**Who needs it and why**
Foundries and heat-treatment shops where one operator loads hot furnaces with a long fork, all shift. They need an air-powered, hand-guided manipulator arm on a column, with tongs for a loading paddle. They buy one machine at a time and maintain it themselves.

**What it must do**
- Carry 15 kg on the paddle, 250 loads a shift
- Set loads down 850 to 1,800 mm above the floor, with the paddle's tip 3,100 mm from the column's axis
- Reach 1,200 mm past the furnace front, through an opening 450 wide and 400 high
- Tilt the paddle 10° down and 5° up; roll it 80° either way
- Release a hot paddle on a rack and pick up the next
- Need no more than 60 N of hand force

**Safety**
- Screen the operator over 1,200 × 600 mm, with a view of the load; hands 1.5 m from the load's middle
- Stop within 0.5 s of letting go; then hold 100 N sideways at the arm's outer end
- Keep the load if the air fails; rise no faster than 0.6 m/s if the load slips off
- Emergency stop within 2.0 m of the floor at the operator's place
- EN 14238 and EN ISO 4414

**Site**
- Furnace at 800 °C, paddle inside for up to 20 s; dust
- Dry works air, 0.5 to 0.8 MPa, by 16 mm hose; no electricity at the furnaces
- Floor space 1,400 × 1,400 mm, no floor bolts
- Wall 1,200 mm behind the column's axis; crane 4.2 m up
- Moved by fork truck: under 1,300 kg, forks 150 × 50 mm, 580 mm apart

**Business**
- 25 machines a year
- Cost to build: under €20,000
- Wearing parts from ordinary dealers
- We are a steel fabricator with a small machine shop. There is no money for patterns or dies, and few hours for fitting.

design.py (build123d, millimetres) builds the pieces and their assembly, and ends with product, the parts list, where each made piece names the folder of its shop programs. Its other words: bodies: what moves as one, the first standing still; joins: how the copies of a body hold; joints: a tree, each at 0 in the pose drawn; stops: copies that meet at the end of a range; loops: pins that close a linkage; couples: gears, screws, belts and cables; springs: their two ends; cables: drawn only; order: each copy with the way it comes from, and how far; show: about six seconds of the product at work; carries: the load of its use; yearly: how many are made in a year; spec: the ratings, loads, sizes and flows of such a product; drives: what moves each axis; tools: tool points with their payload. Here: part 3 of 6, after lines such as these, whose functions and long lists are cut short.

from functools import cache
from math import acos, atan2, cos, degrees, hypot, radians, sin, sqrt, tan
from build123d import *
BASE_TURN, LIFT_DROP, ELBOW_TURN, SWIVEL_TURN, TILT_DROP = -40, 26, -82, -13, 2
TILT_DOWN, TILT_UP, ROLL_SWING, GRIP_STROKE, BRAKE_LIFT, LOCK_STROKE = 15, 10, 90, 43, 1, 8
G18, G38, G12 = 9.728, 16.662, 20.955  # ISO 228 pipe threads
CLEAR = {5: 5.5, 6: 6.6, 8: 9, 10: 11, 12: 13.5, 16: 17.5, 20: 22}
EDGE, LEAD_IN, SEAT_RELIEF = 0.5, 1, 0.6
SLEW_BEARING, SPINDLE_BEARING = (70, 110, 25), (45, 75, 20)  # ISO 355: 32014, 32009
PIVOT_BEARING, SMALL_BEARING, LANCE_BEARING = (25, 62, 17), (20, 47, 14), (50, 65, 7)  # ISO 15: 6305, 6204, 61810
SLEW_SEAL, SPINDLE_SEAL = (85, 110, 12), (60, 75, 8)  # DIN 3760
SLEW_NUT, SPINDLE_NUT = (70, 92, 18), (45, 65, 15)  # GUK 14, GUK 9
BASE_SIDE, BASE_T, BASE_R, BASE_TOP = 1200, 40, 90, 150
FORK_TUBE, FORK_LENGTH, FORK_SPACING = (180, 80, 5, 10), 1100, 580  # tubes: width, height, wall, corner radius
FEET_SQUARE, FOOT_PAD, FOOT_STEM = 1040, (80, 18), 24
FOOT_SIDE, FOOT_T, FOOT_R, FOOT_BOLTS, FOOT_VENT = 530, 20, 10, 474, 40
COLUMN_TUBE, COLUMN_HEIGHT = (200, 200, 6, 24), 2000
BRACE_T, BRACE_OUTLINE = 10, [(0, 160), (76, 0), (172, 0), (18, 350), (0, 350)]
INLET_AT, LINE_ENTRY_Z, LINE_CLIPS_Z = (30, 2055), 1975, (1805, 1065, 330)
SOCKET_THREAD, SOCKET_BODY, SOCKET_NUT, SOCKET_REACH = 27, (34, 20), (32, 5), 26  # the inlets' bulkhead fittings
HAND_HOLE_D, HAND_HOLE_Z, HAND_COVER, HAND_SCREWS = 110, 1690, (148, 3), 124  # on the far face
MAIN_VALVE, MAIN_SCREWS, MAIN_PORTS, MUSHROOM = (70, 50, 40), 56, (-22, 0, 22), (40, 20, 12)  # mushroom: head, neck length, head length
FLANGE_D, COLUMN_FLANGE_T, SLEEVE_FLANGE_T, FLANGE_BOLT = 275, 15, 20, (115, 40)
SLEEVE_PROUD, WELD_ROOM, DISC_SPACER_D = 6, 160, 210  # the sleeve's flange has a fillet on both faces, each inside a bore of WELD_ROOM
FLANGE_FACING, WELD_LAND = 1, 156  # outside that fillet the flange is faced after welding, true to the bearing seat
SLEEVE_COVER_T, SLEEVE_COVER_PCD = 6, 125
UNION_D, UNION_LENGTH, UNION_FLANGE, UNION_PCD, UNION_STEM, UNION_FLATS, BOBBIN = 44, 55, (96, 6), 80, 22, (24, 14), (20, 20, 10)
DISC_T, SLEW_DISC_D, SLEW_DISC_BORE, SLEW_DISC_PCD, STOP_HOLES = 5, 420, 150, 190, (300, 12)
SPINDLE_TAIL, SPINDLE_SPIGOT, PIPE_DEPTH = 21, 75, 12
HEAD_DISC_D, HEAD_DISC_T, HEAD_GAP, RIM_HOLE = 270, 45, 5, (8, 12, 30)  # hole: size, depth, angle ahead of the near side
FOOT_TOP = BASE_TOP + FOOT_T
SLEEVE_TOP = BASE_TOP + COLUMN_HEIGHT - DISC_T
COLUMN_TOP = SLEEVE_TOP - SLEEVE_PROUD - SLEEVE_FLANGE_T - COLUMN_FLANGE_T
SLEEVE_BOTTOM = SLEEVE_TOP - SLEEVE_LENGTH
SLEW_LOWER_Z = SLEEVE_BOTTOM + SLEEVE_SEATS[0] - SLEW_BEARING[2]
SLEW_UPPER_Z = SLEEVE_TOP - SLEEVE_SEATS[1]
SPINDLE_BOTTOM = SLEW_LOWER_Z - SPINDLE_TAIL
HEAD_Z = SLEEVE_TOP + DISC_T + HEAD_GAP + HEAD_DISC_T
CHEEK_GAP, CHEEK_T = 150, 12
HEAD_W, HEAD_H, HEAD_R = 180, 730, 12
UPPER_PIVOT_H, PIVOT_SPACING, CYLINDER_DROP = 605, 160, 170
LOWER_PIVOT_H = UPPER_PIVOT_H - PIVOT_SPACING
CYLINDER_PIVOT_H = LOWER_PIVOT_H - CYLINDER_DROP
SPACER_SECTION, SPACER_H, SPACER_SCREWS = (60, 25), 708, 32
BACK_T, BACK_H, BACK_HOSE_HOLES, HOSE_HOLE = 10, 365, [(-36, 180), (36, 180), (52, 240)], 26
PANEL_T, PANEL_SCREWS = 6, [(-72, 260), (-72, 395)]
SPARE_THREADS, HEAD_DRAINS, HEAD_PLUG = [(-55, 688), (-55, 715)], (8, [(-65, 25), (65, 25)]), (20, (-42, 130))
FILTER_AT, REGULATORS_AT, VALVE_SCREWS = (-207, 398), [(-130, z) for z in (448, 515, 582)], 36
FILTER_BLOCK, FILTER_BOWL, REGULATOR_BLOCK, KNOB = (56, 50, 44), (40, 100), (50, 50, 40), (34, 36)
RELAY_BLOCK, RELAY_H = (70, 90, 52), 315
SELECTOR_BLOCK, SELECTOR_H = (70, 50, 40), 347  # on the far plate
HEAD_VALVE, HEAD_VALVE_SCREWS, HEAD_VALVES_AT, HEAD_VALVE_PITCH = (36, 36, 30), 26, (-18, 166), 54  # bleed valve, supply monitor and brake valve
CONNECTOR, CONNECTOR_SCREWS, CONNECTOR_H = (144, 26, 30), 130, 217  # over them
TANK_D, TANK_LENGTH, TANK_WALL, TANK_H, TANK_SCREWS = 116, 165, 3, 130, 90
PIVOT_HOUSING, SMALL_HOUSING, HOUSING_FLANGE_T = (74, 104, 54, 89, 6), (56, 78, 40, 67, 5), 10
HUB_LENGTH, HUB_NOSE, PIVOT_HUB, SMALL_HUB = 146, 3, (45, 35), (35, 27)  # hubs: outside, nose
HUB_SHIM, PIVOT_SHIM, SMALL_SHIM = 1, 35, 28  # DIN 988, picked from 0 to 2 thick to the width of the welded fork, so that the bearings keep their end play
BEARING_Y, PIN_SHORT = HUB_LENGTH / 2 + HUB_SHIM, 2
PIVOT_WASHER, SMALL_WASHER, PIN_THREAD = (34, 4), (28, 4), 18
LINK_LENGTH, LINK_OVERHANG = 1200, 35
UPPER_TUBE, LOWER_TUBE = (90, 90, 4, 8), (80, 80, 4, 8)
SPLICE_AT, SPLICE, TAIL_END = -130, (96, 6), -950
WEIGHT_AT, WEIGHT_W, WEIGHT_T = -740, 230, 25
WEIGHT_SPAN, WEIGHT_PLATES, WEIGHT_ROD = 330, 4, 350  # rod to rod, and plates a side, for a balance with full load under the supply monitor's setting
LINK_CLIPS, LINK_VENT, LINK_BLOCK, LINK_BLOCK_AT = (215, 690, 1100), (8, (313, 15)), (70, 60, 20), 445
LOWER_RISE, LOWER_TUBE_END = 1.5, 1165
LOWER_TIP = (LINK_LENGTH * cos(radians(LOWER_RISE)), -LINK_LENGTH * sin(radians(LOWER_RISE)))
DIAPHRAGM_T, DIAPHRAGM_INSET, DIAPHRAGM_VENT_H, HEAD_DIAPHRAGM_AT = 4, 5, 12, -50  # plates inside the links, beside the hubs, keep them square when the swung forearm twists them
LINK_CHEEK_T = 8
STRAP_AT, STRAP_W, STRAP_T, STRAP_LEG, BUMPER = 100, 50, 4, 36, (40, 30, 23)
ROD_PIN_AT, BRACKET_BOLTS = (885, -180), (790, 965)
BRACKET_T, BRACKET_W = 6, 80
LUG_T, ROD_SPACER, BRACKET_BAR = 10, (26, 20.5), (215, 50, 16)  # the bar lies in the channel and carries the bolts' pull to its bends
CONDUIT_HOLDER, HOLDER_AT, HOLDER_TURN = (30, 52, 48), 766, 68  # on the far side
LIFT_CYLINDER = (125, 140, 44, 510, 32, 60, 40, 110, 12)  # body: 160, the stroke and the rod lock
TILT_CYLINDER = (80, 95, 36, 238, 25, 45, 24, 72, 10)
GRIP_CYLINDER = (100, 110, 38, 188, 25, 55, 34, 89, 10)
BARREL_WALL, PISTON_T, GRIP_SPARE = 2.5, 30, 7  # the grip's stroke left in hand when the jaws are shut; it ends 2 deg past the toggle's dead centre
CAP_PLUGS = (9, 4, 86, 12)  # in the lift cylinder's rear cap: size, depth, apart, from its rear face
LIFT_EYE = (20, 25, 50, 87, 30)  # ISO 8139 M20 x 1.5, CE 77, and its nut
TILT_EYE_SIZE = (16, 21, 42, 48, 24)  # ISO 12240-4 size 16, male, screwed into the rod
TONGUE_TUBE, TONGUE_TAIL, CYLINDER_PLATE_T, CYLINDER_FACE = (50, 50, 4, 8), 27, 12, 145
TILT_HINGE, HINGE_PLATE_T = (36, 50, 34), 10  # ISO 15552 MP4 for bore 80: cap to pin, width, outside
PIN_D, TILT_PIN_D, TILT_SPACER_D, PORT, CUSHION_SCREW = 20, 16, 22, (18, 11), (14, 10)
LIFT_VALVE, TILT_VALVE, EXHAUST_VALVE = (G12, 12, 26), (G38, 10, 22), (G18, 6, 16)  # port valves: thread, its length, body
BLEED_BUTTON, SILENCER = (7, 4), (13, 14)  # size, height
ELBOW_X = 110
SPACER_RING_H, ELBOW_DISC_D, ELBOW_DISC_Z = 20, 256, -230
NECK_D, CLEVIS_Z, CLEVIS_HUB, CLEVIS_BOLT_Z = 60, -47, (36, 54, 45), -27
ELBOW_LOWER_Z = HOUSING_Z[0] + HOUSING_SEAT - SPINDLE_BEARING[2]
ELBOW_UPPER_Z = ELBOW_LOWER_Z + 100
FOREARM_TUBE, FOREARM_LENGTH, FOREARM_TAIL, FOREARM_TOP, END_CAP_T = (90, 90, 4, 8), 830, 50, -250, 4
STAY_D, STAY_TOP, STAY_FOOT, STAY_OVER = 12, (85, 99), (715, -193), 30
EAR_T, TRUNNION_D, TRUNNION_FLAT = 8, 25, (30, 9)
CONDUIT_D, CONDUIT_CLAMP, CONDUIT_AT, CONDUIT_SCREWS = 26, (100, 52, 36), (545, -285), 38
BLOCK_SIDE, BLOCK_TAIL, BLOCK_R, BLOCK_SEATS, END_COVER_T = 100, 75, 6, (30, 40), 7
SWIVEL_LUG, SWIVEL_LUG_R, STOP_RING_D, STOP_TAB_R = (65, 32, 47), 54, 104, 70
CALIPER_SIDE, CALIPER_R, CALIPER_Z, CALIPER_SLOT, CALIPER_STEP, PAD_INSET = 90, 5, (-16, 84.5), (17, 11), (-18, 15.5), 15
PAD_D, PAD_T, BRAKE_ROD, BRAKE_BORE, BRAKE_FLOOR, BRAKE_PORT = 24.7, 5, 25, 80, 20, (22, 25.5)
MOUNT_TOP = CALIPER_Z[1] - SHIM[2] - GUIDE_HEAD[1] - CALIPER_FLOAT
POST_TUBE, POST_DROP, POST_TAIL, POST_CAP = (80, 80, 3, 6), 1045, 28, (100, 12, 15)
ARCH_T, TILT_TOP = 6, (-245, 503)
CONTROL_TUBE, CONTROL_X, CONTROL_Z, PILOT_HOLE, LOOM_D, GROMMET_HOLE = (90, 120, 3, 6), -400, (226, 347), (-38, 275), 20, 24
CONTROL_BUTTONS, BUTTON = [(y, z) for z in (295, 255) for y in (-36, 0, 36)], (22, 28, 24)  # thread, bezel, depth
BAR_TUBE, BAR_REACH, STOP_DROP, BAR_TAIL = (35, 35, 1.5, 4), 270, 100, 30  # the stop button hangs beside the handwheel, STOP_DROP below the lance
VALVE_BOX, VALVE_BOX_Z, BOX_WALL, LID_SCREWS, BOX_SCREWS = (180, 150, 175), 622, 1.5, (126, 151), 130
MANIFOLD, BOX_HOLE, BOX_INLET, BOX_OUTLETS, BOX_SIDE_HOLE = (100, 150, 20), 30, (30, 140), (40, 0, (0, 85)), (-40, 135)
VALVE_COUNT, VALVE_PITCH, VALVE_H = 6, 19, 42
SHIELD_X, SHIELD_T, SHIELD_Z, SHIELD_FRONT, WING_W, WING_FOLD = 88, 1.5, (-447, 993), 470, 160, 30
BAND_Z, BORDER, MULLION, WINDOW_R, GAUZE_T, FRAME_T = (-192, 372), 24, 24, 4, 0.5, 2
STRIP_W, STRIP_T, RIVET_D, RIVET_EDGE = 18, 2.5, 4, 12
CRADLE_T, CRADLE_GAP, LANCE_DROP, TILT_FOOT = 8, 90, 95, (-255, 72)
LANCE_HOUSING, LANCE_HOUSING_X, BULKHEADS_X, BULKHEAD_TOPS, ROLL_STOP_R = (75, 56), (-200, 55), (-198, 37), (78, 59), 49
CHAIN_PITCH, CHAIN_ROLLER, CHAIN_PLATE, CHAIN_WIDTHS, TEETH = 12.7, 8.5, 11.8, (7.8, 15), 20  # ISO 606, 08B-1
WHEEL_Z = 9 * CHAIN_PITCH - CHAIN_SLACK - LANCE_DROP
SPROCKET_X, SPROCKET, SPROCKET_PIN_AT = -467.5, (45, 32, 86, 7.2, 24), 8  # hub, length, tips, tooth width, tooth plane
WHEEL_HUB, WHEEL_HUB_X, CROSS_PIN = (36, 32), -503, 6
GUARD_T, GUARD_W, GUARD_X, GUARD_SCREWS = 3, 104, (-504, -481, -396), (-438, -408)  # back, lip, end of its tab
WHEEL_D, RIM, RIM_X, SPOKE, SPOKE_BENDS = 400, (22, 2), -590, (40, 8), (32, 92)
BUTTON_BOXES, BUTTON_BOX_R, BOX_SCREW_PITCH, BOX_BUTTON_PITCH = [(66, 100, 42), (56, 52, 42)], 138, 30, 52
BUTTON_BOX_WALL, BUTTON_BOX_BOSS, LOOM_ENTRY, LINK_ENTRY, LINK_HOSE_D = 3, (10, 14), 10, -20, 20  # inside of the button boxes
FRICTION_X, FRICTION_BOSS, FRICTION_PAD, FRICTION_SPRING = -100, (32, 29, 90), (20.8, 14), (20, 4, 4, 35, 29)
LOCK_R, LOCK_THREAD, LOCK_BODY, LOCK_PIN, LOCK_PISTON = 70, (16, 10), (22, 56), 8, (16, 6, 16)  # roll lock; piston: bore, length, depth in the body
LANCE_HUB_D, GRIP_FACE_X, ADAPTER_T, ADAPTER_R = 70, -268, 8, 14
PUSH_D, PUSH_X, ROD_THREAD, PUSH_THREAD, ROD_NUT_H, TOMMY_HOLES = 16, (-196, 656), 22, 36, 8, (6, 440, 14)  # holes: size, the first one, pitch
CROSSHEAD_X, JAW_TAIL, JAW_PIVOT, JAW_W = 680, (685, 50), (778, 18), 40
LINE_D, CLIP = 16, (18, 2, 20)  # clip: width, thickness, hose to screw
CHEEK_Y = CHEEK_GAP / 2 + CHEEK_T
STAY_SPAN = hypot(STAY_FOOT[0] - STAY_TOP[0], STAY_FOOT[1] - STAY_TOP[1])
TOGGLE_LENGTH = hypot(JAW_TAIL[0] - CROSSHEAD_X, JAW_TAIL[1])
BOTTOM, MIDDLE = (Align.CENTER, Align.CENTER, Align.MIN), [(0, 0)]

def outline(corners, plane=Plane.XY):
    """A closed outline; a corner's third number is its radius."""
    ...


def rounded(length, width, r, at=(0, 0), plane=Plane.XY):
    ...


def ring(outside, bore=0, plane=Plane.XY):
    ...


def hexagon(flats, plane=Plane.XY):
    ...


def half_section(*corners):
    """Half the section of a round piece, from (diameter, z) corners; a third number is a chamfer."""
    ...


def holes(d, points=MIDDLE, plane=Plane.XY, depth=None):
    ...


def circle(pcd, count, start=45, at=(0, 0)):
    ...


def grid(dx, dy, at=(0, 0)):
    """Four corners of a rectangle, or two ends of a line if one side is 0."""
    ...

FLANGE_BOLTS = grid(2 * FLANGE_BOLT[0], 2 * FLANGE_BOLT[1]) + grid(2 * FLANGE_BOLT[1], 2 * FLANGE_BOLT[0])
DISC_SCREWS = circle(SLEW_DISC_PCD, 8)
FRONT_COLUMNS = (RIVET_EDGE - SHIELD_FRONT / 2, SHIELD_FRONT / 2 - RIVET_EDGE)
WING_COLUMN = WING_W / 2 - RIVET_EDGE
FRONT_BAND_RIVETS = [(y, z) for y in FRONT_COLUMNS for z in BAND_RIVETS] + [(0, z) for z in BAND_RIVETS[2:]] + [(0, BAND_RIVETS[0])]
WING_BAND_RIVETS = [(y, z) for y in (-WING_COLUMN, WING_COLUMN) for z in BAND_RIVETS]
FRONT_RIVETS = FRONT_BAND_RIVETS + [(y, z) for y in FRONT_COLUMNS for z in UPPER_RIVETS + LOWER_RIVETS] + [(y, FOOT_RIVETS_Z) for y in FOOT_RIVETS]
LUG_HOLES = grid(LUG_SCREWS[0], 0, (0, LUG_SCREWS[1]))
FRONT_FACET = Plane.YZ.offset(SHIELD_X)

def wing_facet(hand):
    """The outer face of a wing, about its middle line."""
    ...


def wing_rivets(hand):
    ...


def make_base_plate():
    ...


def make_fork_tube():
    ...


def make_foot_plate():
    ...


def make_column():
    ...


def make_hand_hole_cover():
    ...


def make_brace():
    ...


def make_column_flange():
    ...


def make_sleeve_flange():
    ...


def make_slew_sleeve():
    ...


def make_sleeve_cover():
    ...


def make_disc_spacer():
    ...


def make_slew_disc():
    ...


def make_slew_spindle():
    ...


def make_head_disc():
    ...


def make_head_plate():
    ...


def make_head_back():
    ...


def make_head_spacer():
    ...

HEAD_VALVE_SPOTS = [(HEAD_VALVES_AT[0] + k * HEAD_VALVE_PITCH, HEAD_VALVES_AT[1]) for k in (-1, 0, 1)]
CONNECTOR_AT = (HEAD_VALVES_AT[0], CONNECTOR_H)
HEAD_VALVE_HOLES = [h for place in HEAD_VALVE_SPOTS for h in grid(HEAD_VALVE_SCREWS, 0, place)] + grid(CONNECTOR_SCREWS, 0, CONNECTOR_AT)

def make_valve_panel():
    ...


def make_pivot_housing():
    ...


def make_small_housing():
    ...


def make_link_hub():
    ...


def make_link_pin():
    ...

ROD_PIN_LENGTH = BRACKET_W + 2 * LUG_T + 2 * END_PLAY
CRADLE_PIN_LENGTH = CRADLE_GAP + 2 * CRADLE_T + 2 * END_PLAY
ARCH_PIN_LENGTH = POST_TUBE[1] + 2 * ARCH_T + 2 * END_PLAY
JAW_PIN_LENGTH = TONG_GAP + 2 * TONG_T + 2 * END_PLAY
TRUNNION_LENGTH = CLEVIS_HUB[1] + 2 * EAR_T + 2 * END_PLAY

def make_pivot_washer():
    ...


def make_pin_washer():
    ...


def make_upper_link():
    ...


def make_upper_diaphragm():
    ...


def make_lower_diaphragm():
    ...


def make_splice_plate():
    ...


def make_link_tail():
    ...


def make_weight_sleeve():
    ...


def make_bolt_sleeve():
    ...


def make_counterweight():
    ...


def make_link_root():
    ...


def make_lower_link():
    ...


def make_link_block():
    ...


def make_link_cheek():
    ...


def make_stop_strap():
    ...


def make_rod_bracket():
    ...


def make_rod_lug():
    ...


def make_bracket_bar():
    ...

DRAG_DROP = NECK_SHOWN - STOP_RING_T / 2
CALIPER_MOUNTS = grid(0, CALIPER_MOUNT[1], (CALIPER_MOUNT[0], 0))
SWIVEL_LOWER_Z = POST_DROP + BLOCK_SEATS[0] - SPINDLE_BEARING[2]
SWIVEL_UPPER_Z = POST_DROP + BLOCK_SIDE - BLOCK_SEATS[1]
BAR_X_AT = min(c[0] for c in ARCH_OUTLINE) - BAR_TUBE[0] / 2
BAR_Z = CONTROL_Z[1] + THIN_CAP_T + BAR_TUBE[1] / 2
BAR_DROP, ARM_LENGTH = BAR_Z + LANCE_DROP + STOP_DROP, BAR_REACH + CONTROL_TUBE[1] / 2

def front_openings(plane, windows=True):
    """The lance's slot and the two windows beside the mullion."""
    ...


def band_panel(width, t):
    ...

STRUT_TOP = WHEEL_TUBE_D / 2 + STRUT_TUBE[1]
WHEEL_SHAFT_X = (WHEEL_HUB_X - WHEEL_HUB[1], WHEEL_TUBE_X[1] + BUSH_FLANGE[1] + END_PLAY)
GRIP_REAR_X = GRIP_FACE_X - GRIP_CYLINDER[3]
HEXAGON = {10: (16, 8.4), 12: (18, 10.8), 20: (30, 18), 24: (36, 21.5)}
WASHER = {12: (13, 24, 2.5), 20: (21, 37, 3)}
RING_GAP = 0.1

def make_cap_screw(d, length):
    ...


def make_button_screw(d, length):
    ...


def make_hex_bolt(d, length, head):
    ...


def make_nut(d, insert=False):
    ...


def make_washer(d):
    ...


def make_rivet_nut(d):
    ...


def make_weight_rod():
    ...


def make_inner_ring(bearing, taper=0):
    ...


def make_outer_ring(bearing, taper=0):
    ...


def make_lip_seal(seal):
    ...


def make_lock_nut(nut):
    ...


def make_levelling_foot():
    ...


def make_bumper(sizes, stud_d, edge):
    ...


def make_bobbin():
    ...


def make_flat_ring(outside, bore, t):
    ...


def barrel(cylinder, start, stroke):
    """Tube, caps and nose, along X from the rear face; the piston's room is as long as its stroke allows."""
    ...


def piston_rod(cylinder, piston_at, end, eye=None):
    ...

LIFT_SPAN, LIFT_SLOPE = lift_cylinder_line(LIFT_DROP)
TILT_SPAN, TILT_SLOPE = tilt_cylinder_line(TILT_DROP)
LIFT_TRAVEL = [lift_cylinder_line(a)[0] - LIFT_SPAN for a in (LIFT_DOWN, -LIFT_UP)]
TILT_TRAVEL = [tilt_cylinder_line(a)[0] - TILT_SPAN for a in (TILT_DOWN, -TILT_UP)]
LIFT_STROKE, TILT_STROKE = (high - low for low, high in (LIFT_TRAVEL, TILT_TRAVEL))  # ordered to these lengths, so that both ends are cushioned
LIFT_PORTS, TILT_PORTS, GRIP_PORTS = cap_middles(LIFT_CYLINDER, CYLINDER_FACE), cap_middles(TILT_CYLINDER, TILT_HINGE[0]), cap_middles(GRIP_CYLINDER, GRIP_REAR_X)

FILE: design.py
def make_lift_barrel():
    """The rod lock fills the front of the barrel. On the far side lie the rear port, the rod side's silencer and the lock's port."""
    half, (rear, front), (square, bolt) = LIFT_CYLINDER[1] / 2, LIFT_PORTS, LIFT_CYLINDER[7:]
    with BuildPart() as p:
        add(barrel(LIFT_CYLINDER, CYLINDER_FACE, LIFT_STROKE))
        with Locations(*[(x, LIFT_CYLINDER[0] / 2) for x in (rear + LIFT_CYLINDER[2] + round(LIFT_STROKE) + PISTON_T, front)]):
            Cylinder(PORT[0] / 2, half + PORT[1] - LIFT_CYLINDER[0] / 2, rotation=(-90, 0, 0), align=BOTTOM)
        with Locations((rear, 0, half)):
            Cylinder(CUSHION_SCREW[0] / 2, CUSHION_SCREW[1], align=BOTTOM)
        with Locations(Plane.YZ.offset((rear + front) / 2)), GridLocations(square, square, 2, 2):  # tie rods
            Cylinder(bolt / 2, front - rear - LIFT_CYLINDER[2])
        holes(G12, [(rear, 0)], Plane.XZ.offset(-half), PIPE_DEPTH + 2)
        holes(G18, [(front, 0)], Plane.XZ.offset(-half - PORT[1]), EXHAUST_VALVE[1] + 2)
        holes(CAP_PLUGS[0], grid(0, CAP_PLUGS[2], (CYLINDER_FACE + CAP_PLUGS[3], 0)), Plane.XZ.offset(half), CAP_PLUGS[1])
    return p.part


def make_lift_rod():
    return piston_rod(LIFT_CYLINDER, CYLINDER_FACE + LIFT_CYLINDER[2] - LIFT_TRAVEL[0], LIFT_SPAN, LIFT_EYE)


def make_tilt_barrel():
    (reach, width, outside), cap = TILT_HINGE, TILT_CYLINDER[1]
    with BuildPart() as p:
        add(barrel(TILT_CYLINDER, reach, TILT_STROKE))
        extrude(rounded(cap, cap, ADAPTER_R, plane=Plane.YZ.offset(reach)), -HINGE_PLATE_T)
        extrude(outline([(-outside / 2, -outside / 2, outside / 2 - 1), (reach, -outside / 2), (reach, outside / 2), (-outside / 2, outside / 2, outside / 2 - 1)], Plane.XZ), width / 2, both=True)
        holes(TILT_PIN_D, plane=Plane.XZ)
        holes(G38, [(x, 0) for x in TILT_PORTS], Plane.XY.offset(cap / 2), PIPE_DEPTH)
    return p.part


def make_tilt_rod():
    return piston_rod(TILT_CYLINDER, TILT_HINGE[0] + TILT_CYLINDER[2] - TILT_TRAVEL[0], TILT_SPAN, TILT_EYE_SIZE)


def make_grip_barrel():
    with BuildPart() as p:
        add(barrel(GRIP_CYLINDER, GRIP_REAR_X, GRIP_STROKE + GRIP_SPARE))
        with Locations(*[(x, 0, -GRIP_CYLINDER[1] / 2 - PORT[1]) for x in GRIP_PORTS]):
            Cylinder(PORT[0] / 2, PORT[1], align=BOTTOM)
        with Locations(*[(x, 0, -(GRIP_CYLINDER[1] + PORT[1]) / 2) for x in GRIP_PORTS]):
            Cylinder(BLEED_BUTTON[0] / 2, PORT[0] / 2 + BLEED_BUTTON[1], rotation=(90, 0, 0), align=BOTTOM)
    return p.part


def make_grip_rod():
    return piston_rod(GRIP_CYLINDER, GRIP_REAR_X + GRIP_CYLINDER[2] + GRIP_STROKE, PUSH_X[0] + ROD_THREAD)


def make_lock_body():
    """It screws into the bulkhead, whose front face is z = 0; a spring inside drives the pin out, and air draws it back."""
    (thread, nose), (d, length), (bore, piston, depth) = LOCK_THREAD, LOCK_BODY, LOCK_PISTON
    with BuildPart() as p:
        revolve(half_section((0, -length), (d - 1, -length, LEAD_IN), (d - 1, 0), (thread, 0), (thread, nose, LEAD_IN), (0, nose)), Axis.Z)
        extrude(hexagon(d), -6)
        with Locations((0, 0, LOCK_PORT_Z)):
            Cylinder(5, LOCK_PORT_REACH, rotation=(0, -90, 0), align=BOTTOM)
        extrude(ring(bore, plane=Plane.XY.offset(-depth)), -piston - LOCK_STROKE, mode=Mode.SUBTRACT)
        holes(LOCK_PIN + RING_GAP, depth=depth)
    return p.part


LOCK_PORT_Z, LOCK_PORT_REACH = 4 - LOCK_PISTON[2], LOCK_BODY[0] / 2 + PORT[1]


def make_lock_pin():
    (bore, piston, depth), tip = LOCK_PISTON, LOCK_THREAD[1] + LOCK_STROKE
    with BuildPart() as p:
        revolve(half_section((0, -depth - piston), (bore - RING_GAP, -depth - piston), (bore - RING_GAP, -depth), (LOCK_PIN, -depth), (LOCK_PIN, tip, LEAD_IN), (0, tip)), Axis.Z)
    return p.part


PITCH_RADIUS = CHAIN_PITCH / 2 / sin(radians(180 / TEETH))


@cache
def make_sprocket():
    hub_d, length, tips, width, middle = SPROCKET
    with BuildPart() as p:
        extrude(ring(tips, plane=Plane.XY.offset(middle)), width / 2, both=True)
        with PolarLocations(PITCH_RADIUS + 0.4, TEETH):
            Cylinder(CHAIN_ROLLER / 2 + 0.5, 2 * length + width, mode=Mode.SUBTRACT)
        extrude(ring(2 * PITCH_RADIUS - CHAIN_PLATE - RING_GAP, plane=Plane.XY.offset(middle)), length - middle, both=True)
        extrude(ring(hub_d), length)
        holes(PIN_D)
        holes(CROSS_PIN, [(0, SPROCKET_PIN_AT)], Plane.XZ)
    return p.part


def make_chain():
    span, (inner, outer) = WHEEL_Z + LANCE_DROP, CHAIN_WIDTHS
    with BuildPart() as p:  # its plates are drawn as two bands, with the rollers of the free runs
        with BuildSketch():
            SlotCenterToCenter(span, 2 * PITCH_RADIUS + CHAIN_PLATE, rotation=90)
            SlotCenterToCenter(span, 2 * PITCH_RADIUS - CHAIN_PLATE, rotation=90, mode=Mode.SUBTRACT)
        extrude(amount=outer / 2, both=True)
        Box(2 * span, 2 * span, inner, mode=Mode.SUBTRACT)
        with GridLocations(2 * PITCH_RADIUS, CHAIN_PITCH, 2, 5):
            Cylinder(CHAIN_ROLLER / 2, outer + 2)
    return p.part


def make_union_body():
    flange, t = UNION_FLANGE
    with BuildPart() as p:
        revolve(half_section((0, -UNION_LENGTH), (UNION_D, -UNION_LENGTH, 2), (UNION_D, -t), (flange, -t), (flange, 0),
                             (UNION_STEM + RING_GAP, 0), (UNION_STEM + RING_GAP, -30), (0, -30)), Axis.Z)
        holes(CLEAR[6], grid(UNION_PCD, 0))
        holes(10)
        holes(G38, plane=Plane.XY.offset(-UNION_LENGTH), depth=PIPE_DEPTH)
    return p.part


COVER_Z = SLEEVE_BOTTOM - SLEEVE_COVER_T
UNION_Z = COVER_Z - BOBBIN[1]


def make_union_rotor():
    """Its flats lie between the cover and the body, where a spanner reaches them."""
    step = SPINDLE_BOTTOM - UNION_Z
    with BuildPart() as p:
        revolve(half_section((0, -29), (UNION_STEM, -29), (UNION_STEM, step), (G38, step), (G38, step + PIPE_DEPTH - 2), (0, step + PIPE_DEPTH - 2)), Axis.Z)
        extrude(hexagon(UNION_FLATS[0], Plane.XY.offset(2)), UNION_FLATS[1])
        holes(10)
    return p.part


@cache
def make_fitting(thread, depth, body):
    """A push-in elbow, its thread down and its mouth toward +X."""
    with BuildPart() as p:
        extrude(ring(thread), -depth)
        extrude(hexagon(round(thread) + 3), 6)
        extrude(ring(body, plane=Plane.XY.offset(6)), body + 2)
        with Locations((0, 0, 7 + body / 2)):
            Cylinder(body / 2 - 1, 1.2 * body, rotation=(0, 90, 0), align=BOTTOM)
        holes(thread / 2, depth=max(depth, 7 + body / 2))
        holes(body / 2, [(0, 7 + body / 2)], Plane.YZ.offset(0.6 * body), 0.6 * body)
    return p.part


@cache
def make_port_valve(sizes):
    """An elbow with a piloted check valve in it; on top a throttle screw, and the button that opens the check by hand."""
    body = sizes[2]
    with BuildPart() as p:
        add(make_fitting(*sizes))
        extrude(ring(body / 2, plane=Plane.XY.offset(body + 8)), body / 2 - BLEED_BUTTON[1])
        extrude(ring(BLEED_BUTTON[0], plane=Plane.XY.offset(body + 8)), body / 2)
    return p.part


@cache
def make_exhaust_valve():
    """An elbow that empties its port through the silencer on top as soon as the tube's pressure falls."""
    with BuildPart() as p:
        add(make_fitting(*EXHAUST_VALVE))
        extrude(ring(SILENCER[0], plane=Plane.XY.offset(EXHAUST_VALVE[2] + 8)), SILENCER[1])
    return p.part


SOCKET_MIDDLE = -COLUMN_TUBE[2] - SOCKET_BODY[1] / 2


@cache
def make_inlet_socket():
    """The column's outer face is z = 0; the tube leaves toward -Y."""
    wall, (d, length), top = COLUMN_TUBE[2], SOCKET_BODY, SOCKET_NUT[1]
    with BuildPart() as p:
        revolve(half_section((0, -wall - length), (d, -wall - length, LEAD_IN), (d, -wall), (SOCKET_THREAD, -wall), (SOCKET_THREAD, top), (0, top)), Axis.Z)
        with Locations((0, 0, SOCKET_MIDDLE)):
            Cylinder(PORT[0] / 2 - 1, SOCKET_REACH, rotation=(90, 0, 0), align=BOTTOM)
        holes(G12, plane=Plane.XY.offset(top), depth=PIPE_DEPTH + 2)
        holes(12, depth=6 - SOCKET_MIDDLE)
        holes(10, [(0, SOCKET_MIDDLE)], Plane.XZ.offset(SOCKET_REACH), SOCKET_REACH)
    return p.part


@cache
def make_socket_nut():
    with BuildPart() as p:
        extrude(hexagon(SOCKET_NUT[0]), SOCKET_NUT[1])
        holes(SOCKET_THREAD)
    return p.part


def mushroom(neck_d):
    d, neck, h = MUSHROOM
    return half_section((0, 0), (neck_d, 0), (neck_d, neck), (d, neck), (d, neck + h, h / 2), (0, neck + h))

def make_main_valve():
    """Its face lies on z = 0, and Y is up."""
    w, h, d = MAIN_VALVE
    with BuildPart() as p:
        extrude(rounded(w, h, 4), -d)
        revolve(mushroom(BUTTON[1]), Axis.Z)
        with Locations(*[(x, 0, -d / 2) for x in MAIN_PORTS]):
            Cylinder(PORT[0] / 2, h / 2 + PORT[1], rotation=(-90, 0, 0), align=BOTTOM)
        holes(5, grid(MAIN_SCREWS, 0), depth=12)
    return p.part


def make_filter_regulator():
    """Its back lies on z = 0, and Y is up."""
    (w, h, d), (bowl, drop) = FILTER_BLOCK, FILTER_BOWL
    with BuildPart() as p:
        extrude(rounded(w, h, 4), d)
        with Locations((0, 0, d / 2)):
            Cylinder(bowl / 2, drop + h / 2, rotation=(90, 0, 0), align=BOTTOM)
            Cylinder(KNOB[0] / 2, KNOB[1] + h / 2, rotation=(-90, 0, 0), align=BOTTOM)
            Cylinder(PORT[0] / 2, w + 4 * PORT[1], rotation=(0, 90, 0))
        extrude(ring(bowl, plane=Plane.XY.offset(d)), 20)
        holes(6, grid(VALVE_SCREWS, 0), depth=12)
    return p.part


@cache
def make_regulator():
    w, h, d = REGULATOR_BLOCK
    with BuildPart() as p:
        extrude(rounded(w, h, 4), d)
        extrude(ring(KNOB[0], plane=Plane.XY.offset(d)), KNOB[1])
        holes(6, grid(VALVE_SCREWS, 0), depth=12)
    return p.part


def make_relay_valve():
    w, h, d = RELAY_BLOCK
    with BuildPart() as p:
        extrude(rounded(w, h, 6), d)
        with Locations((0, 0, d / 2)), GridLocations(VALVE_SCREWS, 0, 2, 1):
            Cylinder(PORT[0] / 2, h + 2 * PORT[1], rotation=(90, 0, 0))
        holes(CLEAR[6], grid(VALVE_SCREWS, 0))
    return p.part


def make_balance_selector():
    w, h, d = SELECTOR_BLOCK
    with BuildPart() as p:
        extrude(rounded(w, h, 4), d)
        holes(CLEAR[6], grid(0, VALVE_SCREWS))
    return p.part


def make_valve_block(sizes, screws, stub=True):
    """Its back lies on z = 0; the stub on its face is a silencer or a setting screw."""
    w, h, d = sizes
    with BuildPart() as p:
        extrude(rounded(w, h, 3), d)
        if stub:
            with Locations((0, h / 4, d)):
                Cylinder(SILENCER[0] / 2, SILENCER[1], align=BOTTOM)
        holes(CLEAR[5], grid(screws, 0))
    return p.part


@cache
def make_hole_plug():
    d, barb = HEAD_PLUG[0] - 0.2, -CHEEK_T - 0.2
    with BuildPart() as p:
        revolve(half_section((d - 3, barb - 3), (d - 1, barb - 3), (d + 1, barb), (d, barb), (d, 0), (d + 5, 0), (d + 5, 2, LEAD_IN), (0, 2), (0, 0), (d - 3, 0)), Axis.Z)
    return p.part


def make_reservoir():
    """Its axis is Y, and its two feet lie on z = 0."""
    with BuildPart() as p:
        with Locations((0, 0, TANK_D / 2 + 4)):
            Cylinder(TANK_D / 2, TANK_LENGTH, rotation=(90, 0, 0))
        fillet(p.edges().filter_by(GeomType.CIRCLE), 25)
        offset(amount=-TANK_WALL, mode=Mode.SUBTRACT)
        with GridLocations(0, TANK_SCREWS, 1, 2):
            Cylinder(11, 16, align=BOTTOM)
        with Locations(*[(x, h - TANK_H, -BACK_T - PORT[1]) for x, h in BACK_HOSE_HOLES[:2]]):
            Cylinder(PORT[0] / 2, BACK_T + PORT[1] + TANK_D / 4, align=BOTTOM)
        holes(8, grid(0, TANK_SCREWS), depth=12)
    return p.part


def make_valve_box():
    """Its back lies on z = 0, and Y is up."""
    d, w, h = VALVE_BOX
    with BuildPart() as p:
        extrude(rounded(w, h, 4), d)
        extrude(rounded(w - 2 * BOX_WALL, h - 2 * BOX_WALL, 3, plane=Plane.XY.offset(BOX_WALL)), d, mode=Mode.SUBTRACT)
        with Locations(*[(x, y, d) for x, y in grid(*LID_SCREWS)]):
            Box(22, 22, 12, align=(Align.CENTER, Align.CENTER, Align.MAX))
        holes(5, grid(*LID_SCREWS), Plane.XY.offset(d), 12)
        holes(CLEAR[6], grid(0, BOX_SCREWS), depth=BOX_WALL)
        holes(BOX_HOLE, [BOX_INLET], Plane.XZ.offset(-h / 2), BOX_WALL)
        holes(BOX_HOLE, grid(*BOX_OUTLETS), Plane.XZ.offset(h / 2), BOX_WALL)
        holes(GROMMET_HOLE, [BOX_SIDE_HOLE], Plane.YZ)
    return p.part


def make_valve_lid():
    with BuildPart() as p:
        extrude(rounded(VALVE_BOX[1] + 4, VALVE_BOX[2] + 4, 6), 4)
        holes(CLEAR[5], grid(*LID_SCREWS))
    return p.part


def make_valve_manifold():
    w, h, t = MANIFOLD
    with BuildPart() as p:
        Box(w, h, t, align=BOTTOM)
        with Locations((0, 0, t)), GridLocations(0, VALVE_PITCH, 1, VALVE_COUNT):
            Box(w - 10, VALVE_PITCH - 3, VALVE_H, align=BOTTOM)
        holes(CLEAR[6], grid(0, BOX_SCREWS))
    return p.part


@cache
def make_push_button():
    d, bezel, depth = BUTTON
    with BuildPart() as p:
        revolve(half_section((0, -depth), (d, -depth, LEAD_IN), (d, 0), (bezel, 0), (bezel, 6, LEAD_IN), (d - 2, 6), (d - 2, 11, LEAD_IN), (0, 11)), Axis.Z)
    return p.part


def make_stop_button():
    with BuildPart() as p:
        add(make_push_button())
        revolve(mushroom(BUTTON[0] - 2), Axis.Z)
    return p.part


BOX_BUTTONS = [grid(0, BOX_BUTTON_PITCH), MIDDLE]


def make_button_box(k):
    (w, h, d), wall = BUTTON_BOXES[k], BUTTON_BOX_WALL
    with BuildPart() as p:
        extrude(rounded(w, h, 8), d)
        fillet(p.edges().group_by(Axis.Z)[-1], 3)
        extrude(rounded(w - 2 * wall, h - 2 * wall, 8 - wall, plane=Plane.XY.offset(wall)), d - 2 * wall, mode=Mode.SUBTRACT)
        with Locations(*grid(BOX_SCREW_PITCH, 0)):
            Cylinder(BUTTON_BOX_BOSS[0] / 2, BUTTON_BOX_BOSS[1], align=(Align.CENTER, Align.CENTER, Align.MIN))
        holes(BUTTON[0], BOX_BUTTONS[k], Plane.XY.offset(d), wall)
        holes(5, grid(BOX_SCREW_PITCH, 0), depth=12)
        if k == 0:
            holes(LOOM_D - 2, [(LOOM_ENTRY, d / 2)], Plane.XZ.offset(-h / 2), wall)
        holes(LINK_HOSE_D - 2, [((LINK_ENTRY, 0)[k], d / 2)], Plane.YZ.offset((w / 2, -w / 2)[k]), wall)
    return p.part


def make_tube_plug(tube):
    w, h, wall, r = tube
    with BuildPart() as p:
        extrude(rounded(w, h, r), 4)
        extrude(rounded(w - 2 * wall, h - 2 * wall, r - wall), -10)
    return p.part


def make_grommet(hose_d, hole, t):
    bore, barb, lip = hose_d + 0.4, hole + 1, hole + 4
    with BuildPart() as p:
        revolve(half_section((bore, -t - 2), (hole - 1, -t - 2), (barb, -t), (hole, -t), (hole, 0), (lip, 0), (lip, 3, LEAD_IN), (bore, 3)), Axis.Z)
    return p.part


@cache
def make_hose_clip():
    """The screw is on Z, and the hose runs along Y."""
    width, t, reach = CLIP
    with BuildPart() as p:
        with Locations((-reach, 0, LINE_D / 2 + t)):
            Cylinder(LINE_D / 2 + t, width, rotation=(90, 0, 0))
        with Locations(((8 - reach) / 2 + 2, 0)):
            Box(reach + 4, width, 2 * t, align=BOTTOM)
        holes(LINE_D + 0.2, [(-reach, LINE_D / 2 + t)], Plane.XZ)
        holes(CLEAR[6])
    return p.part


def make_conduit_clamp(length, width, h, play):
    with BuildPart() as p:
        extrude(rounded(length, width, 5), h)
        holes(CONDUIT_D + play, [(0, h / 2)], Plane.YZ)
        holes(CLEAR[6], grid(0, CONDUIT_SCREWS))
    return p.part


def make_front_gauze():
    with BuildPart() as p:
        band_panel(SHIELD_FRONT, GAUZE_T)
        front_openings(Plane.XY, windows=False)
        holes(RIVET_D + 0.2, FRONT_BAND_RIVETS)
        holes(CLEAR[6], LUG_HOLES)
    return p.part


@cache
def make_wing_gauze():
    with BuildPart() as p:
        band_panel(WING_W, GAUZE_T)
        holes(RIVET_D + 0.2, WING_BAND_RIVETS)
    return p.part


# ======== Places

NEAR, FAR, FLIP, LEVEL = Rot(90, 0, 0), Rot(-90, 0, 0), Rot(180, 0, 0), Location()
AHEAD = Plane.YZ.location
ASTERN = Rot(0, 0, 180) * AHEAD

BASE, HEAD = Rot(0, 0, BASE_TURN), Pos(0, 0, HEAD_Z)
UPPER = HEAD * Pos(0, 0, UPPER_PIVOT_H) * Rot(0, LIFT_DROP, 0)
LOWER = HEAD * Pos(0, 0, LOWER_PIVOT_H) * Rot(0, LIFT_DROP - LOWER_RISE, 0)
LIFTER = HEAD * Pos(0, 0, CYLINDER_PIVOT_H) * Rot(0, LIFT_SLOPE, 0)
CARRIER = UPPER * Pos(LINK_LENGTH, 0) * Rot(0, -LIFT_DROP, 0)
ELBOW = CARRIER * Pos(ELBOW_X, 0)
FOREARM = ELBOW * Rot(0, 0, ELBOW_TURN)
BLOCK = FOREARM * Pos(FOREARM_LENGTH, 0, FOREARM_TOP - BLOCK_SIDE)
TOOL = BLOCK * Pos(0, 0, -POST_DROP) * Rot(0, 0, SWIVEL_TURN)
CRADLE = TOOL * Rot(0, TILT_DROP, 0)
LANCE, WHEEL = CRADLE * Pos(0, 0, -LANCE_DROP), CRADLE * Pos(0, 0, WHEEL_Z)


def at(frame, point):
    """A place in a frame's XZ plane."""
    return frame * Pos(point[0], 0, point[1])


def on(frame, points, z=0):
    return [frame * Pos(x, y, z) for x, y in points]


def cheeks(frame, gap, t):
    """A near and a far plate, gap apart."""
    return [frame * Pos(0, -gap / 2) * NEAR, frame * Pos(0, gap / 2 + t) * NEAR]


def ends(frames, y):
    """For each frame, a place on the near and on the far side with Z outward."""
    return [frame * side * Pos(0, 0, y) for frame in frames for side in (NEAR, FAR)]


def back_to_back(frame, low, high, bearing):
    return [frame * Pos(0, 0, low), frame * Pos(0, 0, high + bearing[2]) * FLIP]


PIVOTS = [HEAD * Pos(0, 0, UPPER_PIVOT_H), HEAD * Pos(0, 0, LOWER_PIVOT_H), CARRIER, CARRIER * Pos(0, 0, -PIVOT_SPACING)]
LIFTER_PIVOT, WEIGHT = HEAD * Pos(0, 0, CYLINDER_PIVOT_H), UPPER * Pos(WEIGHT_AT, 0)
WEIGHT_RODS = on(WEIGHT, grid(WEIGHT_SPAN, 0))
ROD_PIN, STRAP = at(LOWER, ROD_PIN_AT), LOWER * Pos(STRAP_AT, 0)
TILTER = at(TOOL, TILT_TOP) * Rot(0, TILT_SLOPE, 0)
TILT_EYE, JAW, TAIL = at(CRADLE, TILT_FOOT), at(LANCE, JAW_PIVOT), at(LANCE, JAW_TAIL)
SLIDER = LANCE * Pos(CROSSHEAD_X, 0)
TOGGLE = SLIDER * Rot(0, -degrees(atan2(JAW_TAIL[1], JAW_TAIL[0] - CROSSHEAD_X)), 0) * Pos(TOGGLE_LENGTH / 2, 0)
STAY = at(FOREARM, STAY_TOP) * Rot(0, degrees(atan2(STAY_TOP[1] - STAY_FOOT[1], STAY_FOOT[0] - STAY_TOP[0])), 0)
SADDLE_AT = FOREARM * Pos(STAY_FOOT[0], 0, FOREARM_TOP)
CALIPERS = [Rot(0, 0, 180) * Pos(SLEW_DISC_D / 2 - PAD_INSET, 0, SLEEVE_TOP + DISC_T / 2), ELBOW * Pos(ELBOW_DISC_D / 2 - PAD_INSET, 0, ELBOW_DISC_Z + DISC_T / 2)]
BRAKE_PORTS = [c * Pos(BRAKE_PORT[0], CALIPER_SIDE / 2, BRAKE_PORT[1]) * FAR * Rot(0, 0, -90) for c in CALIPERS]
ROD_LOCK_PORT = LIFTER * Pos(LIFT_PORTS[1], LIFT_CYLINDER[1] / 2 + PORT[1]) * FAR * Rot(0, 0, 180)
GUIDES = [s for c in CALIPERS for s in on(c, CALIPER_MOUNTS, MOUNT_TOP)]
SOCKETS = [BASE * Pos(COLUMN_TUBE[0] / 2, *INLET_AT) * AHEAD, BASE * Pos(-COLUMN_TUBE[0] / 2, -INLET_AT[0], LINE_ENTRY_Z) * ASTERN]
INLETS = [s * Pos(0, 0, SOCKET_NUT[1]) * Rot(0, 0, turn) for s, turn in zip(SOCKETS, (0, -20))]
HAND_HOLE = BASE * Rot(0, 0, 180) * NEAR * Pos(0, HAND_HOLE_Z, COLUMN_TUBE[0] / 2)
UNION_ELBOW = BASE * Pos(0, 0, UNION_Z - UNION_LENGTH) * Rot(0, 0, 90) * FLIP
SPINDLE_ELBOW = HEAD * Rot(0, 0, 45)
PANEL = HEAD * Pos(0, CHEEK_Y + PANEL_T) * NEAR
PANEL_UNITS = [place * Rot(0, 180, 0) for place in on(PANEL, [FILTER_AT, *REGULATORS_AT])]
HEAD_VALVES = [place * FLIP for place in on(PANEL, [*HEAD_VALVE_SPOTS, CONNECTOR_AT])]
RELAY, TANK = HEAD * Pos(-HEAD_W / 2, 0, RELAY_H) * ASTERN, HEAD * Pos(BACK_T - HEAD_W / 2, 0, TANK_H) * AHEAD
SELECTOR = HEAD * Pos(0, CHEEK_Y, SELECTOR_H) * FAR
LIFT_PORT = LIFTER * Pos(LIFT_PORTS[0], LIFT_CYLINDER[1] / 2) * FAR * Rot(0, 0, -90)
TILT_VALVES = [TILTER * Pos(x, 0, TILT_CYLINDER[1] / 2) * Rot(0, 0, turn) for x, turn in zip(TILT_PORTS, (0, 180))]
BOX = TOOL * Pos(-POST_TUBE[0] / 2, 0, VALVE_BOX_Z) * ASTERN
CONTROL, BAR_AT = TOOL * Pos(CONTROL_X, 0), TOOL * Pos(BAR_X_AT, -BAR_REACH, BAR_Z)
FRONT, WINGS = TOOL * FRONT_FACET.location, [TOOL * wing_facet(hand).location for hand in (-1, 1)]
STRIPS = on(FRONT, [(y, 0) for y in FRONT_COLUMNS]) + [w * Pos(hand * WING_COLUMN, 0) for w, hand in zip(WINGS, (-1, 1))]
RIVETS = on(FRONT, FRONT_RIVETS) + on(WINGS[0], wing_rivets(-1)) + on(WINGS[1], wing_rivets(1))
WHEEL_BOXES = [WHEEL * Pos(RIM_X - SPOKE[1] / 2, hand * BUTTON_BOX_R) * ASTERN for hand in (1, -1)]
BUTTONS = [*on(CONTROL * ASTERN, CONTROL_BUTTONS, CONTROL_TUBE[0] / 2), *[b for box, spots, sizes in zip(WHEEL_BOXES, BOX_BUTTONS, BUTTON_BOXES) for b in on(box, spots, sizes[2])]]
STOP_BUTTON = BAR_AT * ASTERN * Pos(0, -BAR_DROP, BAR_TUBE[0] / 2)
BUTTON_NUTS = [b * Pos(0, 0, -CONTROL_TUBE[2]) * FLIP for b in BUTTONS[:len(CONTROL_BUTTONS)]] + [STOP_BUTTON * Pos(0, 0, -BAR_TUBE[2]) * FLIP]
GROMMET = CONTROL * Pos(CONTROL_TUBE[0] / 2, *PILOT_HOLE) * AHEAD
LOOM_GROMMETS = [BOX * Pos(s * VALVE_BOX[1] / 2, *BOX_SIDE_HOLE) * side for s, side in ((1, AHEAD), (-1, ASTERN))]
BOX_GROMMETS = [BOX * Pos(BOX_INLET[0], VALVE_BOX[2] / 2, BOX_INLET[1]) * FAR, *[BOX * Pos(x, -VALVE_BOX[2] / 2, z) * NEAR for x, z in grid(*BOX_OUTLETS)]]
FRICTION = LANCE * Pos(FRICTION_X, 0)
FRICTION_FACES = [FRICTION * Pos(0, 0, LANCE_BEARING[0] / 2), BLOCK * Pos(-STOP_RING_D / 2, 0, -DRAG_DROP) * ASTERN]
LOCK = LANCE * Pos(BULKHEADS_X[0] + CRADLE_T, 0, -LOCK_R) * ASTERN
SPROCKETS = [frame * Pos(SPROCKET_X, 0) * ASTERN for frame in (WHEEL, LANCE)]
LANCE_BEARINGS = [LANCE * Pos(x, 0) * AHEAD for x in (LANCE_HOUSING_X[0], LANCE_HOUSING_X[1] - LANCE_BEARING[2])]
SLEW_BEARINGS = back_to_back(LEVEL, SLEW_LOWER_Z, SLEW_UPPER_Z, SLEW_BEARING)
SPINDLE_BEARINGS = back_to_back(ELBOW, ELBOW_LOWER_Z, ELBOW_UPPER_Z, SPINDLE_BEARING) + back_to_back(TOOL, SWIVEL_LOWER_Z, SWIVEL_UPPER_Z, SPINDLE_BEARING)
PIN_ENDS = [*ends([LIFTER_PIVOT], BEARING_Y + SMALL_BEARING[2]), *ends([ROD_PIN], ROD_PIN_LENGTH / 2), *ends([CRADLE, TILT_EYE], CRADLE_PIN_LENGTH / 2),
            *ends([TILTER], ARCH_PIN_LENGTH / 2), *ends([JAW], JAW_PIN_LENGTH / 2), WHEEL * Pos(WHEEL_SHAFT_X[1], 0) * AHEAD,
            *ends([STAY, STAY * Pos(STAY_SPAN, 0)], TRUNNION_LENGTH / 2)]
CLIPS = [*on(BASE * NEAR, [(CLIP[2], z) for z in LINE_CLIPS_Z], COLUMN_TUBE[0] / 2),
         *[c * Rot(0, 0, 90) for c in on(UPPER * NEAR, [(x, CLIP[2]) for x in LINK_CLIPS], UPPER_TUBE[0] / 2)]]
CONDUIT = FOREARM * NEAR * Pos(*CONDUIT_AT, FOREARM_TUBE[0] / 2)
HOLDER = LOWER * FAR * Pos(HOLDER_AT, 0, LOWER_TUBE[0] / 2) * Rot(0, 0, HOLDER_TURN)
STRAP_SEATS = ends([at(STRAP, s) for s in grid(0, STRAP_LEG)], LOWER_TUBE[0] / 2)
BUFFER_SEAT = STRAP * Pos(0, 0, LOWER_TUBE[1] / 2 + STRAP_T)
GUARD_SEATS = on(WHEEL, [(x, 0) for x in GUARD_SCREWS], STRUT_TOP)
RIVET_NUTS = [*CLIPS[3:], *STRAP_SEATS, *on(HOLDER, grid(0, CONDUIT_SCREWS)), *on(CONDUIT, grid(0, CONDUIT_SCREWS)), *on(BOX, grid(0, BOX_SCREWS)), *GUARD_SEATS]
BRACES = [BASE * Rot(0, 0, 45 + 90 * k) * Pos((COLUMN_TUBE[0] / 2 - COLUMN_TUBE[3]) * sqrt(2) + COLUMN_TUBE[3], BRACE_T / 2, FOOT_TOP) * NEAR for k in range(4)]
BRACKET_NUTS = on(LOWER * FLIP, [(x, 0) for x in BRACKET_BOLTS], LOWER_TUBE[1] / 2 + BRACKET_T + BRACKET_BAR[2])
CLEVIS_BOLT = ends([FOREARM * Pos(0, 0, CLEVIS_BOLT_Z)], CLEVIS_HUB[1] / 2 + EAR_T)
GRIP_BOLTS = grid(GRIP_CYLINDER[7], GRIP_CYLINDER[7])
TONG_SIDES = [LANCE, LANCE * FLIP]


def copies(piece, places):
    return [place * piece for place in places]


if __name__ == "__main__":
    assembly = Compound(children=[
        BASE * Pos(0, 0, BASE_TOP - BASE_T) * make_base_plate(),  # Base plate-1
        *copies(make_fork_tube(), on(BASE * NEAR, grid(FORK_SPACING, 0, (0, BASE_TOP - BASE_T - FORK_TUBE[1] / 2)))),  # Fork tube
        *copies(make_levelling_foot(), on(BASE, grid(FEET_SQUARE, FEET_SQUARE))),  # Levelling foot
        *copies(make_nut(FOOT_STEM), on(BASE, grid(FEET_SQUARE, FEET_SQUARE), BASE_TOP - BASE_T - HEXAGON[FOOT_STEM][1])),  # Foot nut
        BASE * Pos(0, 0, BASE_TOP) * make_foot_plate(),  # Foot plate-1
        *copies(make_washer(20), on(BASE, grid(FOOT_BOLTS, FOOT_BOLTS), FOOT_TOP)),  # Foot washer
        *copies(make_hex_bolt(20, 55, 12.5), on(BASE, grid(FOOT_BOLTS, FOOT_BOLTS), FOOT_TOP + WASHER[20][2])),  # Foot bolt
        BASE * Pos(0, 0, FOOT_TOP) * make_column(),  # Column-1
        *copies(make_brace(), BRACES),  # Brace
        BASE * Pos(0, 0, COLUMN_TOP) * make_column_flange(),  # Column flange-1
        *copies(make_inlet_socket(), SOCKETS),  # Inlet socket
        *copies(make_socket_nut(), SOCKETS),  # Socket nut
        *copies(make_fitting(G12, PIPE_DEPTH, 24), INLETS),  # Inlet elbow
        HAND_HOLE * make_hand_hole_cover(),  # Hand hole cover-1
        *copies(make_button_screw(6, 10), on(HAND_HOLE, grid(HAND_SCREWS, HAND_SCREWS), HAND_COVER[1])),  # Hand hole screw
        HAND_HOLE * make_main_valve(),  # Main stop valve-1
        *copies(make_button_screw(5, 12), on(HAND_HOLE, grid(MAIN_SCREWS, 0), HAND_COVER[1])),  # Main valve screw
        *copies(make_hose_clip(), CLIPS),  # Hose clip
        *copies(make_button_screw(6, 12), [c * Pos(0, 0, 2 * CLIP[1]) for c in CLIPS]),  # Clip screw
        *copies(make_rivet_nut(6), RIVET_NUTS),  # Rivet nut

        BASE * Pos(0, 0, SLEEVE_BOTTOM) * make_slew_sleeve(),  # Slew sleeve-1
        BASE * Pos(0, 0, COLUMN_TOP + COLUMN_FLANGE_T) * make_sleeve_flange(),  # Sleeve flange-1
        *copies(make_cap_screw(12, 30), on(BASE * FLIP, FLANGE_BOLTS, -COLUMN_TOP)),  # Flange screw
        BASE * Pos(0, 0, SLEEVE_TOP - SLEEVE_PROUD - FLANGE_FACING) * make_disc_spacer(),  # Disc spacer-1
        BASE * Pos(0, 0, SLEEVE_TOP) * make_slew_disc(),  # Slew disc-1
        *copies(make_button_screw(6, 25), on(BASE, DISC_SCREWS, SLEEVE_TOP + DISC_T)),  # Disc screw
        *copies(make_outer_ring(SLEW_BEARING, 4), SLEW_BEARINGS),  # Slew bearing cup
        *copies(make_inner_ring(SLEW_BEARING, 4), SLEW_BEARINGS),  # Slew bearing cone
        Pos(0, 0, SLEEVE_TOP - SLEW_SEAL[2]) * make_lip_seal(SLEW_SEAL),  # Slew seal-1
        Pos(0, 0, SLEW_LOWER_Z) * FLIP * make_lock_nut(SLEW_NUT),  # Slew lock nut-1
        BASE * Pos(0, 0, COVER_Z) * make_sleeve_cover(),  # Sleeve cover-1
        *copies(make_button_screw(6, 16), on(BASE * FLIP, circle(SLEEVE_COVER_PCD, 4), -COVER_Z)),  # Sleeve cover screw
        *copies(make_bobbin(), on(BASE * FLIP, grid(UNION_PCD, 0), -COVER_Z)),  # Union bobbin
        BASE * Pos(0, 0, UNION_Z) * make_union_body(),  # Rotary union body-1
        Pos(0, 0, UNION_Z) * make_union_rotor(),  # Rotary union rotor-1
        *copies(make_cap_screw(6, 12), on(BASE * FLIP, grid(UNION_PCD, 0), UNION_FLANGE[1] - UNION_Z)),  # Union screw
        UNION_ELBOW * make_fitting(G38, 10, 18),  # Union elbow-1

        Pos(0, 0, SPINDLE_BOTTOM) * make_slew_spindle(),  # Slew spindle-1
        HEAD * Pos(0, 0, -HEAD_DISC_T) * make_head_disc(),  # Head disc-1
        *copies(make_head_plate(), cheeks(HEAD, CHEEK_GAP, CHEEK_T)),  # Head plate
        HEAD * Pos(-HEAD_W / 2, 0) * AHEAD * make_head_back(),  # Head back-1
        HEAD * Pos(0, 0, SPACER_H) * NEAR * make_head_spacer(),  # Head spacer-1
        *copies(make_button_screw(8, 25), ends([at(HEAD, s) for s in grid(SPACER_SCREWS, 0, (0, SPACER_H))], CHEEK_Y)),  # Spacer screw
        *copies(make_hole_plug(), ends([at(HEAD, HEAD_PLUG[1])], CHEEK_Y)),  # Hole plug
        SPINDLE_ELBOW * make_fitting(G38, 10, 18),  # Spindle elbow-1
        TANK * make_reservoir(),  # Reservoir-1
        *copies(make_cap_screw(8, 20), on(TANK * FLIP, grid(0, TANK_SCREWS), BACK_T)),  # Reservoir screw
        RELAY * make_relay_valve(),  # Relay valve-1
        *copies(make_cap_screw(6, 60), on(RELAY, grid(VALVE_SCREWS, 0), RELAY_BLOCK[2])),  # Relay screw
        SELECTOR * make_balance_selector(),  # Balance selector-1
        *copies(make_cap_screw(6, 50), on(SELECTOR, grid(0, VALVE_SCREWS), SELECTOR_BLOCK[2])),  # Selector screw
        PANEL * make_valve_panel(),  # Valve panel-1
        PANEL_UNITS[0] * make_filter_regulator(),  # Filter regulator-1
        *copies(make_regulator(), PANEL_UNITS[1:]),  # Balance regulator
        *copies(make_button_screw(6, 16), [s for u in PANEL_UNITS for s in on(u * FLIP, grid(VALVE_SCREWS, 0), PANEL_T)] + [s * FLIP for s in on(PANEL, PANEL_SCREWS)]),  # Panel screw
        HEAD_VALVES[0] * make_valve_block(HEAD_VALVE, HEAD_VALVE_SCREWS),  # Reservoir bleed valve-1
        HEAD_VALVES[1] * make_valve_block(HEAD_VALVE, HEAD_VALVE_SCREWS),  # Supply monitor-1
        HEAD_VALVES[2] * make_valve_block(HEAD_VALVE, HEAD_VALVE_SCREWS),  # Brake valve-1
        HEAD_VALVES[3] * make_valve_block(CONNECTOR, CONNECTOR_SCREWS, stub=False),  # Line connector-1
        *copies(make_cap_screw(5, 35), [s * FLIP for s in on(PANEL, HEAD_VALVE_HOLES, -HEAD_VALVE[2])]),  # Head valve screw

        *copies(make_pivot_housing(), ends(PIVOTS, CHEEK_GAP / 2)),  # Pivot housing
        *copies(make_button_screw(6, 20), [s for e in ends(PIVOTS, CHEEK_Y + HOUSING_FLANGE_T) for s in on(e, circle(PIVOT_HOUSING[3], 4))]),  # Housing screw

        *copies(make_outer_ring(PIVOT_BEARING), ends(PIVOTS, BEARING_Y)),  # Pivot bearing outer
        *copies(make_inner_ring(PIVOT_BEARING), ends(PIVOTS, BEARING_Y)),  # Pivot bearing inner
        *copies(make_link_hub(), [p * NEAR for p in PIVOTS]),  # Link hub
        *copies(make_flat_ring(PIVOT_SHIM, PIVOT_BEARING[0], HUB_SHIM), ends(PIVOTS, HUB_LENGTH / 2)),  # Pivot shim
        *copies(make_link_pin(), [p * NEAR for p in PIVOTS]),  # Link pin
        *copies(make_pivot_washer(), ends(PIVOTS, BEARING_Y + PIVOT_BEARING[2])),  # Pivot washer
        *copies(make_button_screw(10, 20), ends(PIVOTS, BEARING_Y + PIVOT_BEARING[2] + PIVOT_WASHER[1])),  # Pivot screw with thread lock
        *copies(make_small_housing(), ends([LIFTER_PIVOT], CHEEK_GAP / 2)),  # Small housing
        *copies(make_button_screw(5, 20), [s for e in ends([LIFTER_PIVOT], CHEEK_Y + HOUSING_FLANGE_T) for s in on(e, circle(SMALL_HOUSING[3], 4))]),  # Small housing screw
        *copies(make_outer_ring(SMALL_BEARING), ends([LIFTER_PIVOT], BEARING_Y)),  # Small bearing outer
        *copies(make_inner_ring(SMALL_BEARING), ends([LIFTER_PIVOT], BEARING_Y)),  # Small bearing inner
        *copies(make_flat_ring(SMALL_SHIM, SMALL_BEARING[0], HUB_SHIM), ends([LIFTER_PIVOT], HUB_LENGTH / 2)),  # Small shim
        *copies(make_pin_washer(), PIN_ENDS),  # Pin washer
        *copies(make_button_screw(8, 16), [e * Pos(0, 0, SMALL_WASHER[1]) for e in PIN_ENDS]),  # Pin screw with thread lock

        UPPER * make_upper_link(),  # Upper link-1
        *copies(make_upper_diaphragm(), [UPPER * Pos(HEAD_DIAPHRAGM_AT, 0) * AHEAD, UPPER * Pos(LINK_LENGTH + LINK_OVERHANG - DIAPHRAGM_INSET, 0) * ASTERN]),  # Upper diaphragm
        UPPER * Pos(SPLICE_AT - SPLICE[1] / 2, 0) * AHEAD * make_splice_plate(),  # Splice plate-1
        UPPER * make_link_tail(),  # Link tail-1
        *copies(make_weight_sleeve(), [r * NEAR for r in WEIGHT_RODS]),  # Weight sleeve
        *copies(make_weight_rod(), [r * NEAR * Pos(0, 0, WEIGHT_ROD / 2) for r in WEIGHT_RODS]),  # Weight rod
        *copies(make_counterweight(), [e for k in range(WEIGHT_PLATES) for e in ends([WEIGHT], UPPER_TUBE[0] / 2 + k * WEIGHT_T)]),  # Counterweight
        *copies(make_washer(20), ends(WEIGHT_RODS, UPPER_TUBE[0] / 2 + WEIGHT_PLATES * WEIGHT_T)),  # Weight washer
        *copies(make_nut(20, True), ends(WEIGHT_RODS, UPPER_TUBE[0] / 2 + WEIGHT_PLATES * WEIGHT_T + WASHER[20][2])),  # Weight nut

        LOWER * make_lower_link(),  # Lower link-1
        LOWER * Pos(LOWER_TUBE_END - DIAPHRAGM_INSET, 0) * ASTERN * make_lower_diaphragm(),  # Lower diaphragm-1
        LOWER * make_link_root(),  # Link root-1
        *copies(make_link_cheek(), cheeks(at(LOWER, LOWER_TIP), LOWER_TUBE[0], LINK_CHEEK_T)),  # Link cheek
        *copies(make_bolt_sleeve(), on(LOWER, [(x, 0) for x in BRACKET_BOLTS])),  # Bolt sleeve
        LOWER * Pos(LINK_BLOCK_AT, 0, LOWER_TUBE[1] / 2) * make_link_block(),  # Link block-1
        STRAP * make_stop_strap(),  # Stop strap-1
        *copies(make_button_screw(6, 12), [s * Pos(0, 0, STRAP_T) for s in STRAP_SEATS]),  # Strap screw with thread lock
        BUFFER_SEAT * Pos(0, 0, -STRAP_T) * make_rivet_nut(8),  # Buffer nut-1
        BUFFER_SEAT * make_bumper(BUMPER, 8, 3),  # Lift buffer-1
        LOWER * Pos(0, 0, -LOWER_TUBE[1] / 2) * make_rod_bracket(),  # Rod bracket-1
        *copies(make_rod_lug(), cheeks(LOWER, BRACKET_W, LUG_T)),  # Rod lug
        LOWER * FLIP * Pos(sum(BRACKET_BOLTS) / 2, 0, LOWER_TUBE[1] / 2 + BRACKET_T) * make_bracket_bar(),  # Bracket bar-1
        *copies(make_nut(12), [s * Pos(0, 0, WASHER[12][2]) for s in BRACKET_NUTS]),  # Bracket nut
        *copies(make_washer(12), BRACKET_NUTS),  # Bracket washer
        *copies(make_hex_bolt(12, 120, 7.5), on(LOWER, [(x, 0) for x in BRACKET_BOLTS], LOWER_TUBE[1] / 2)),  # Bracket screw
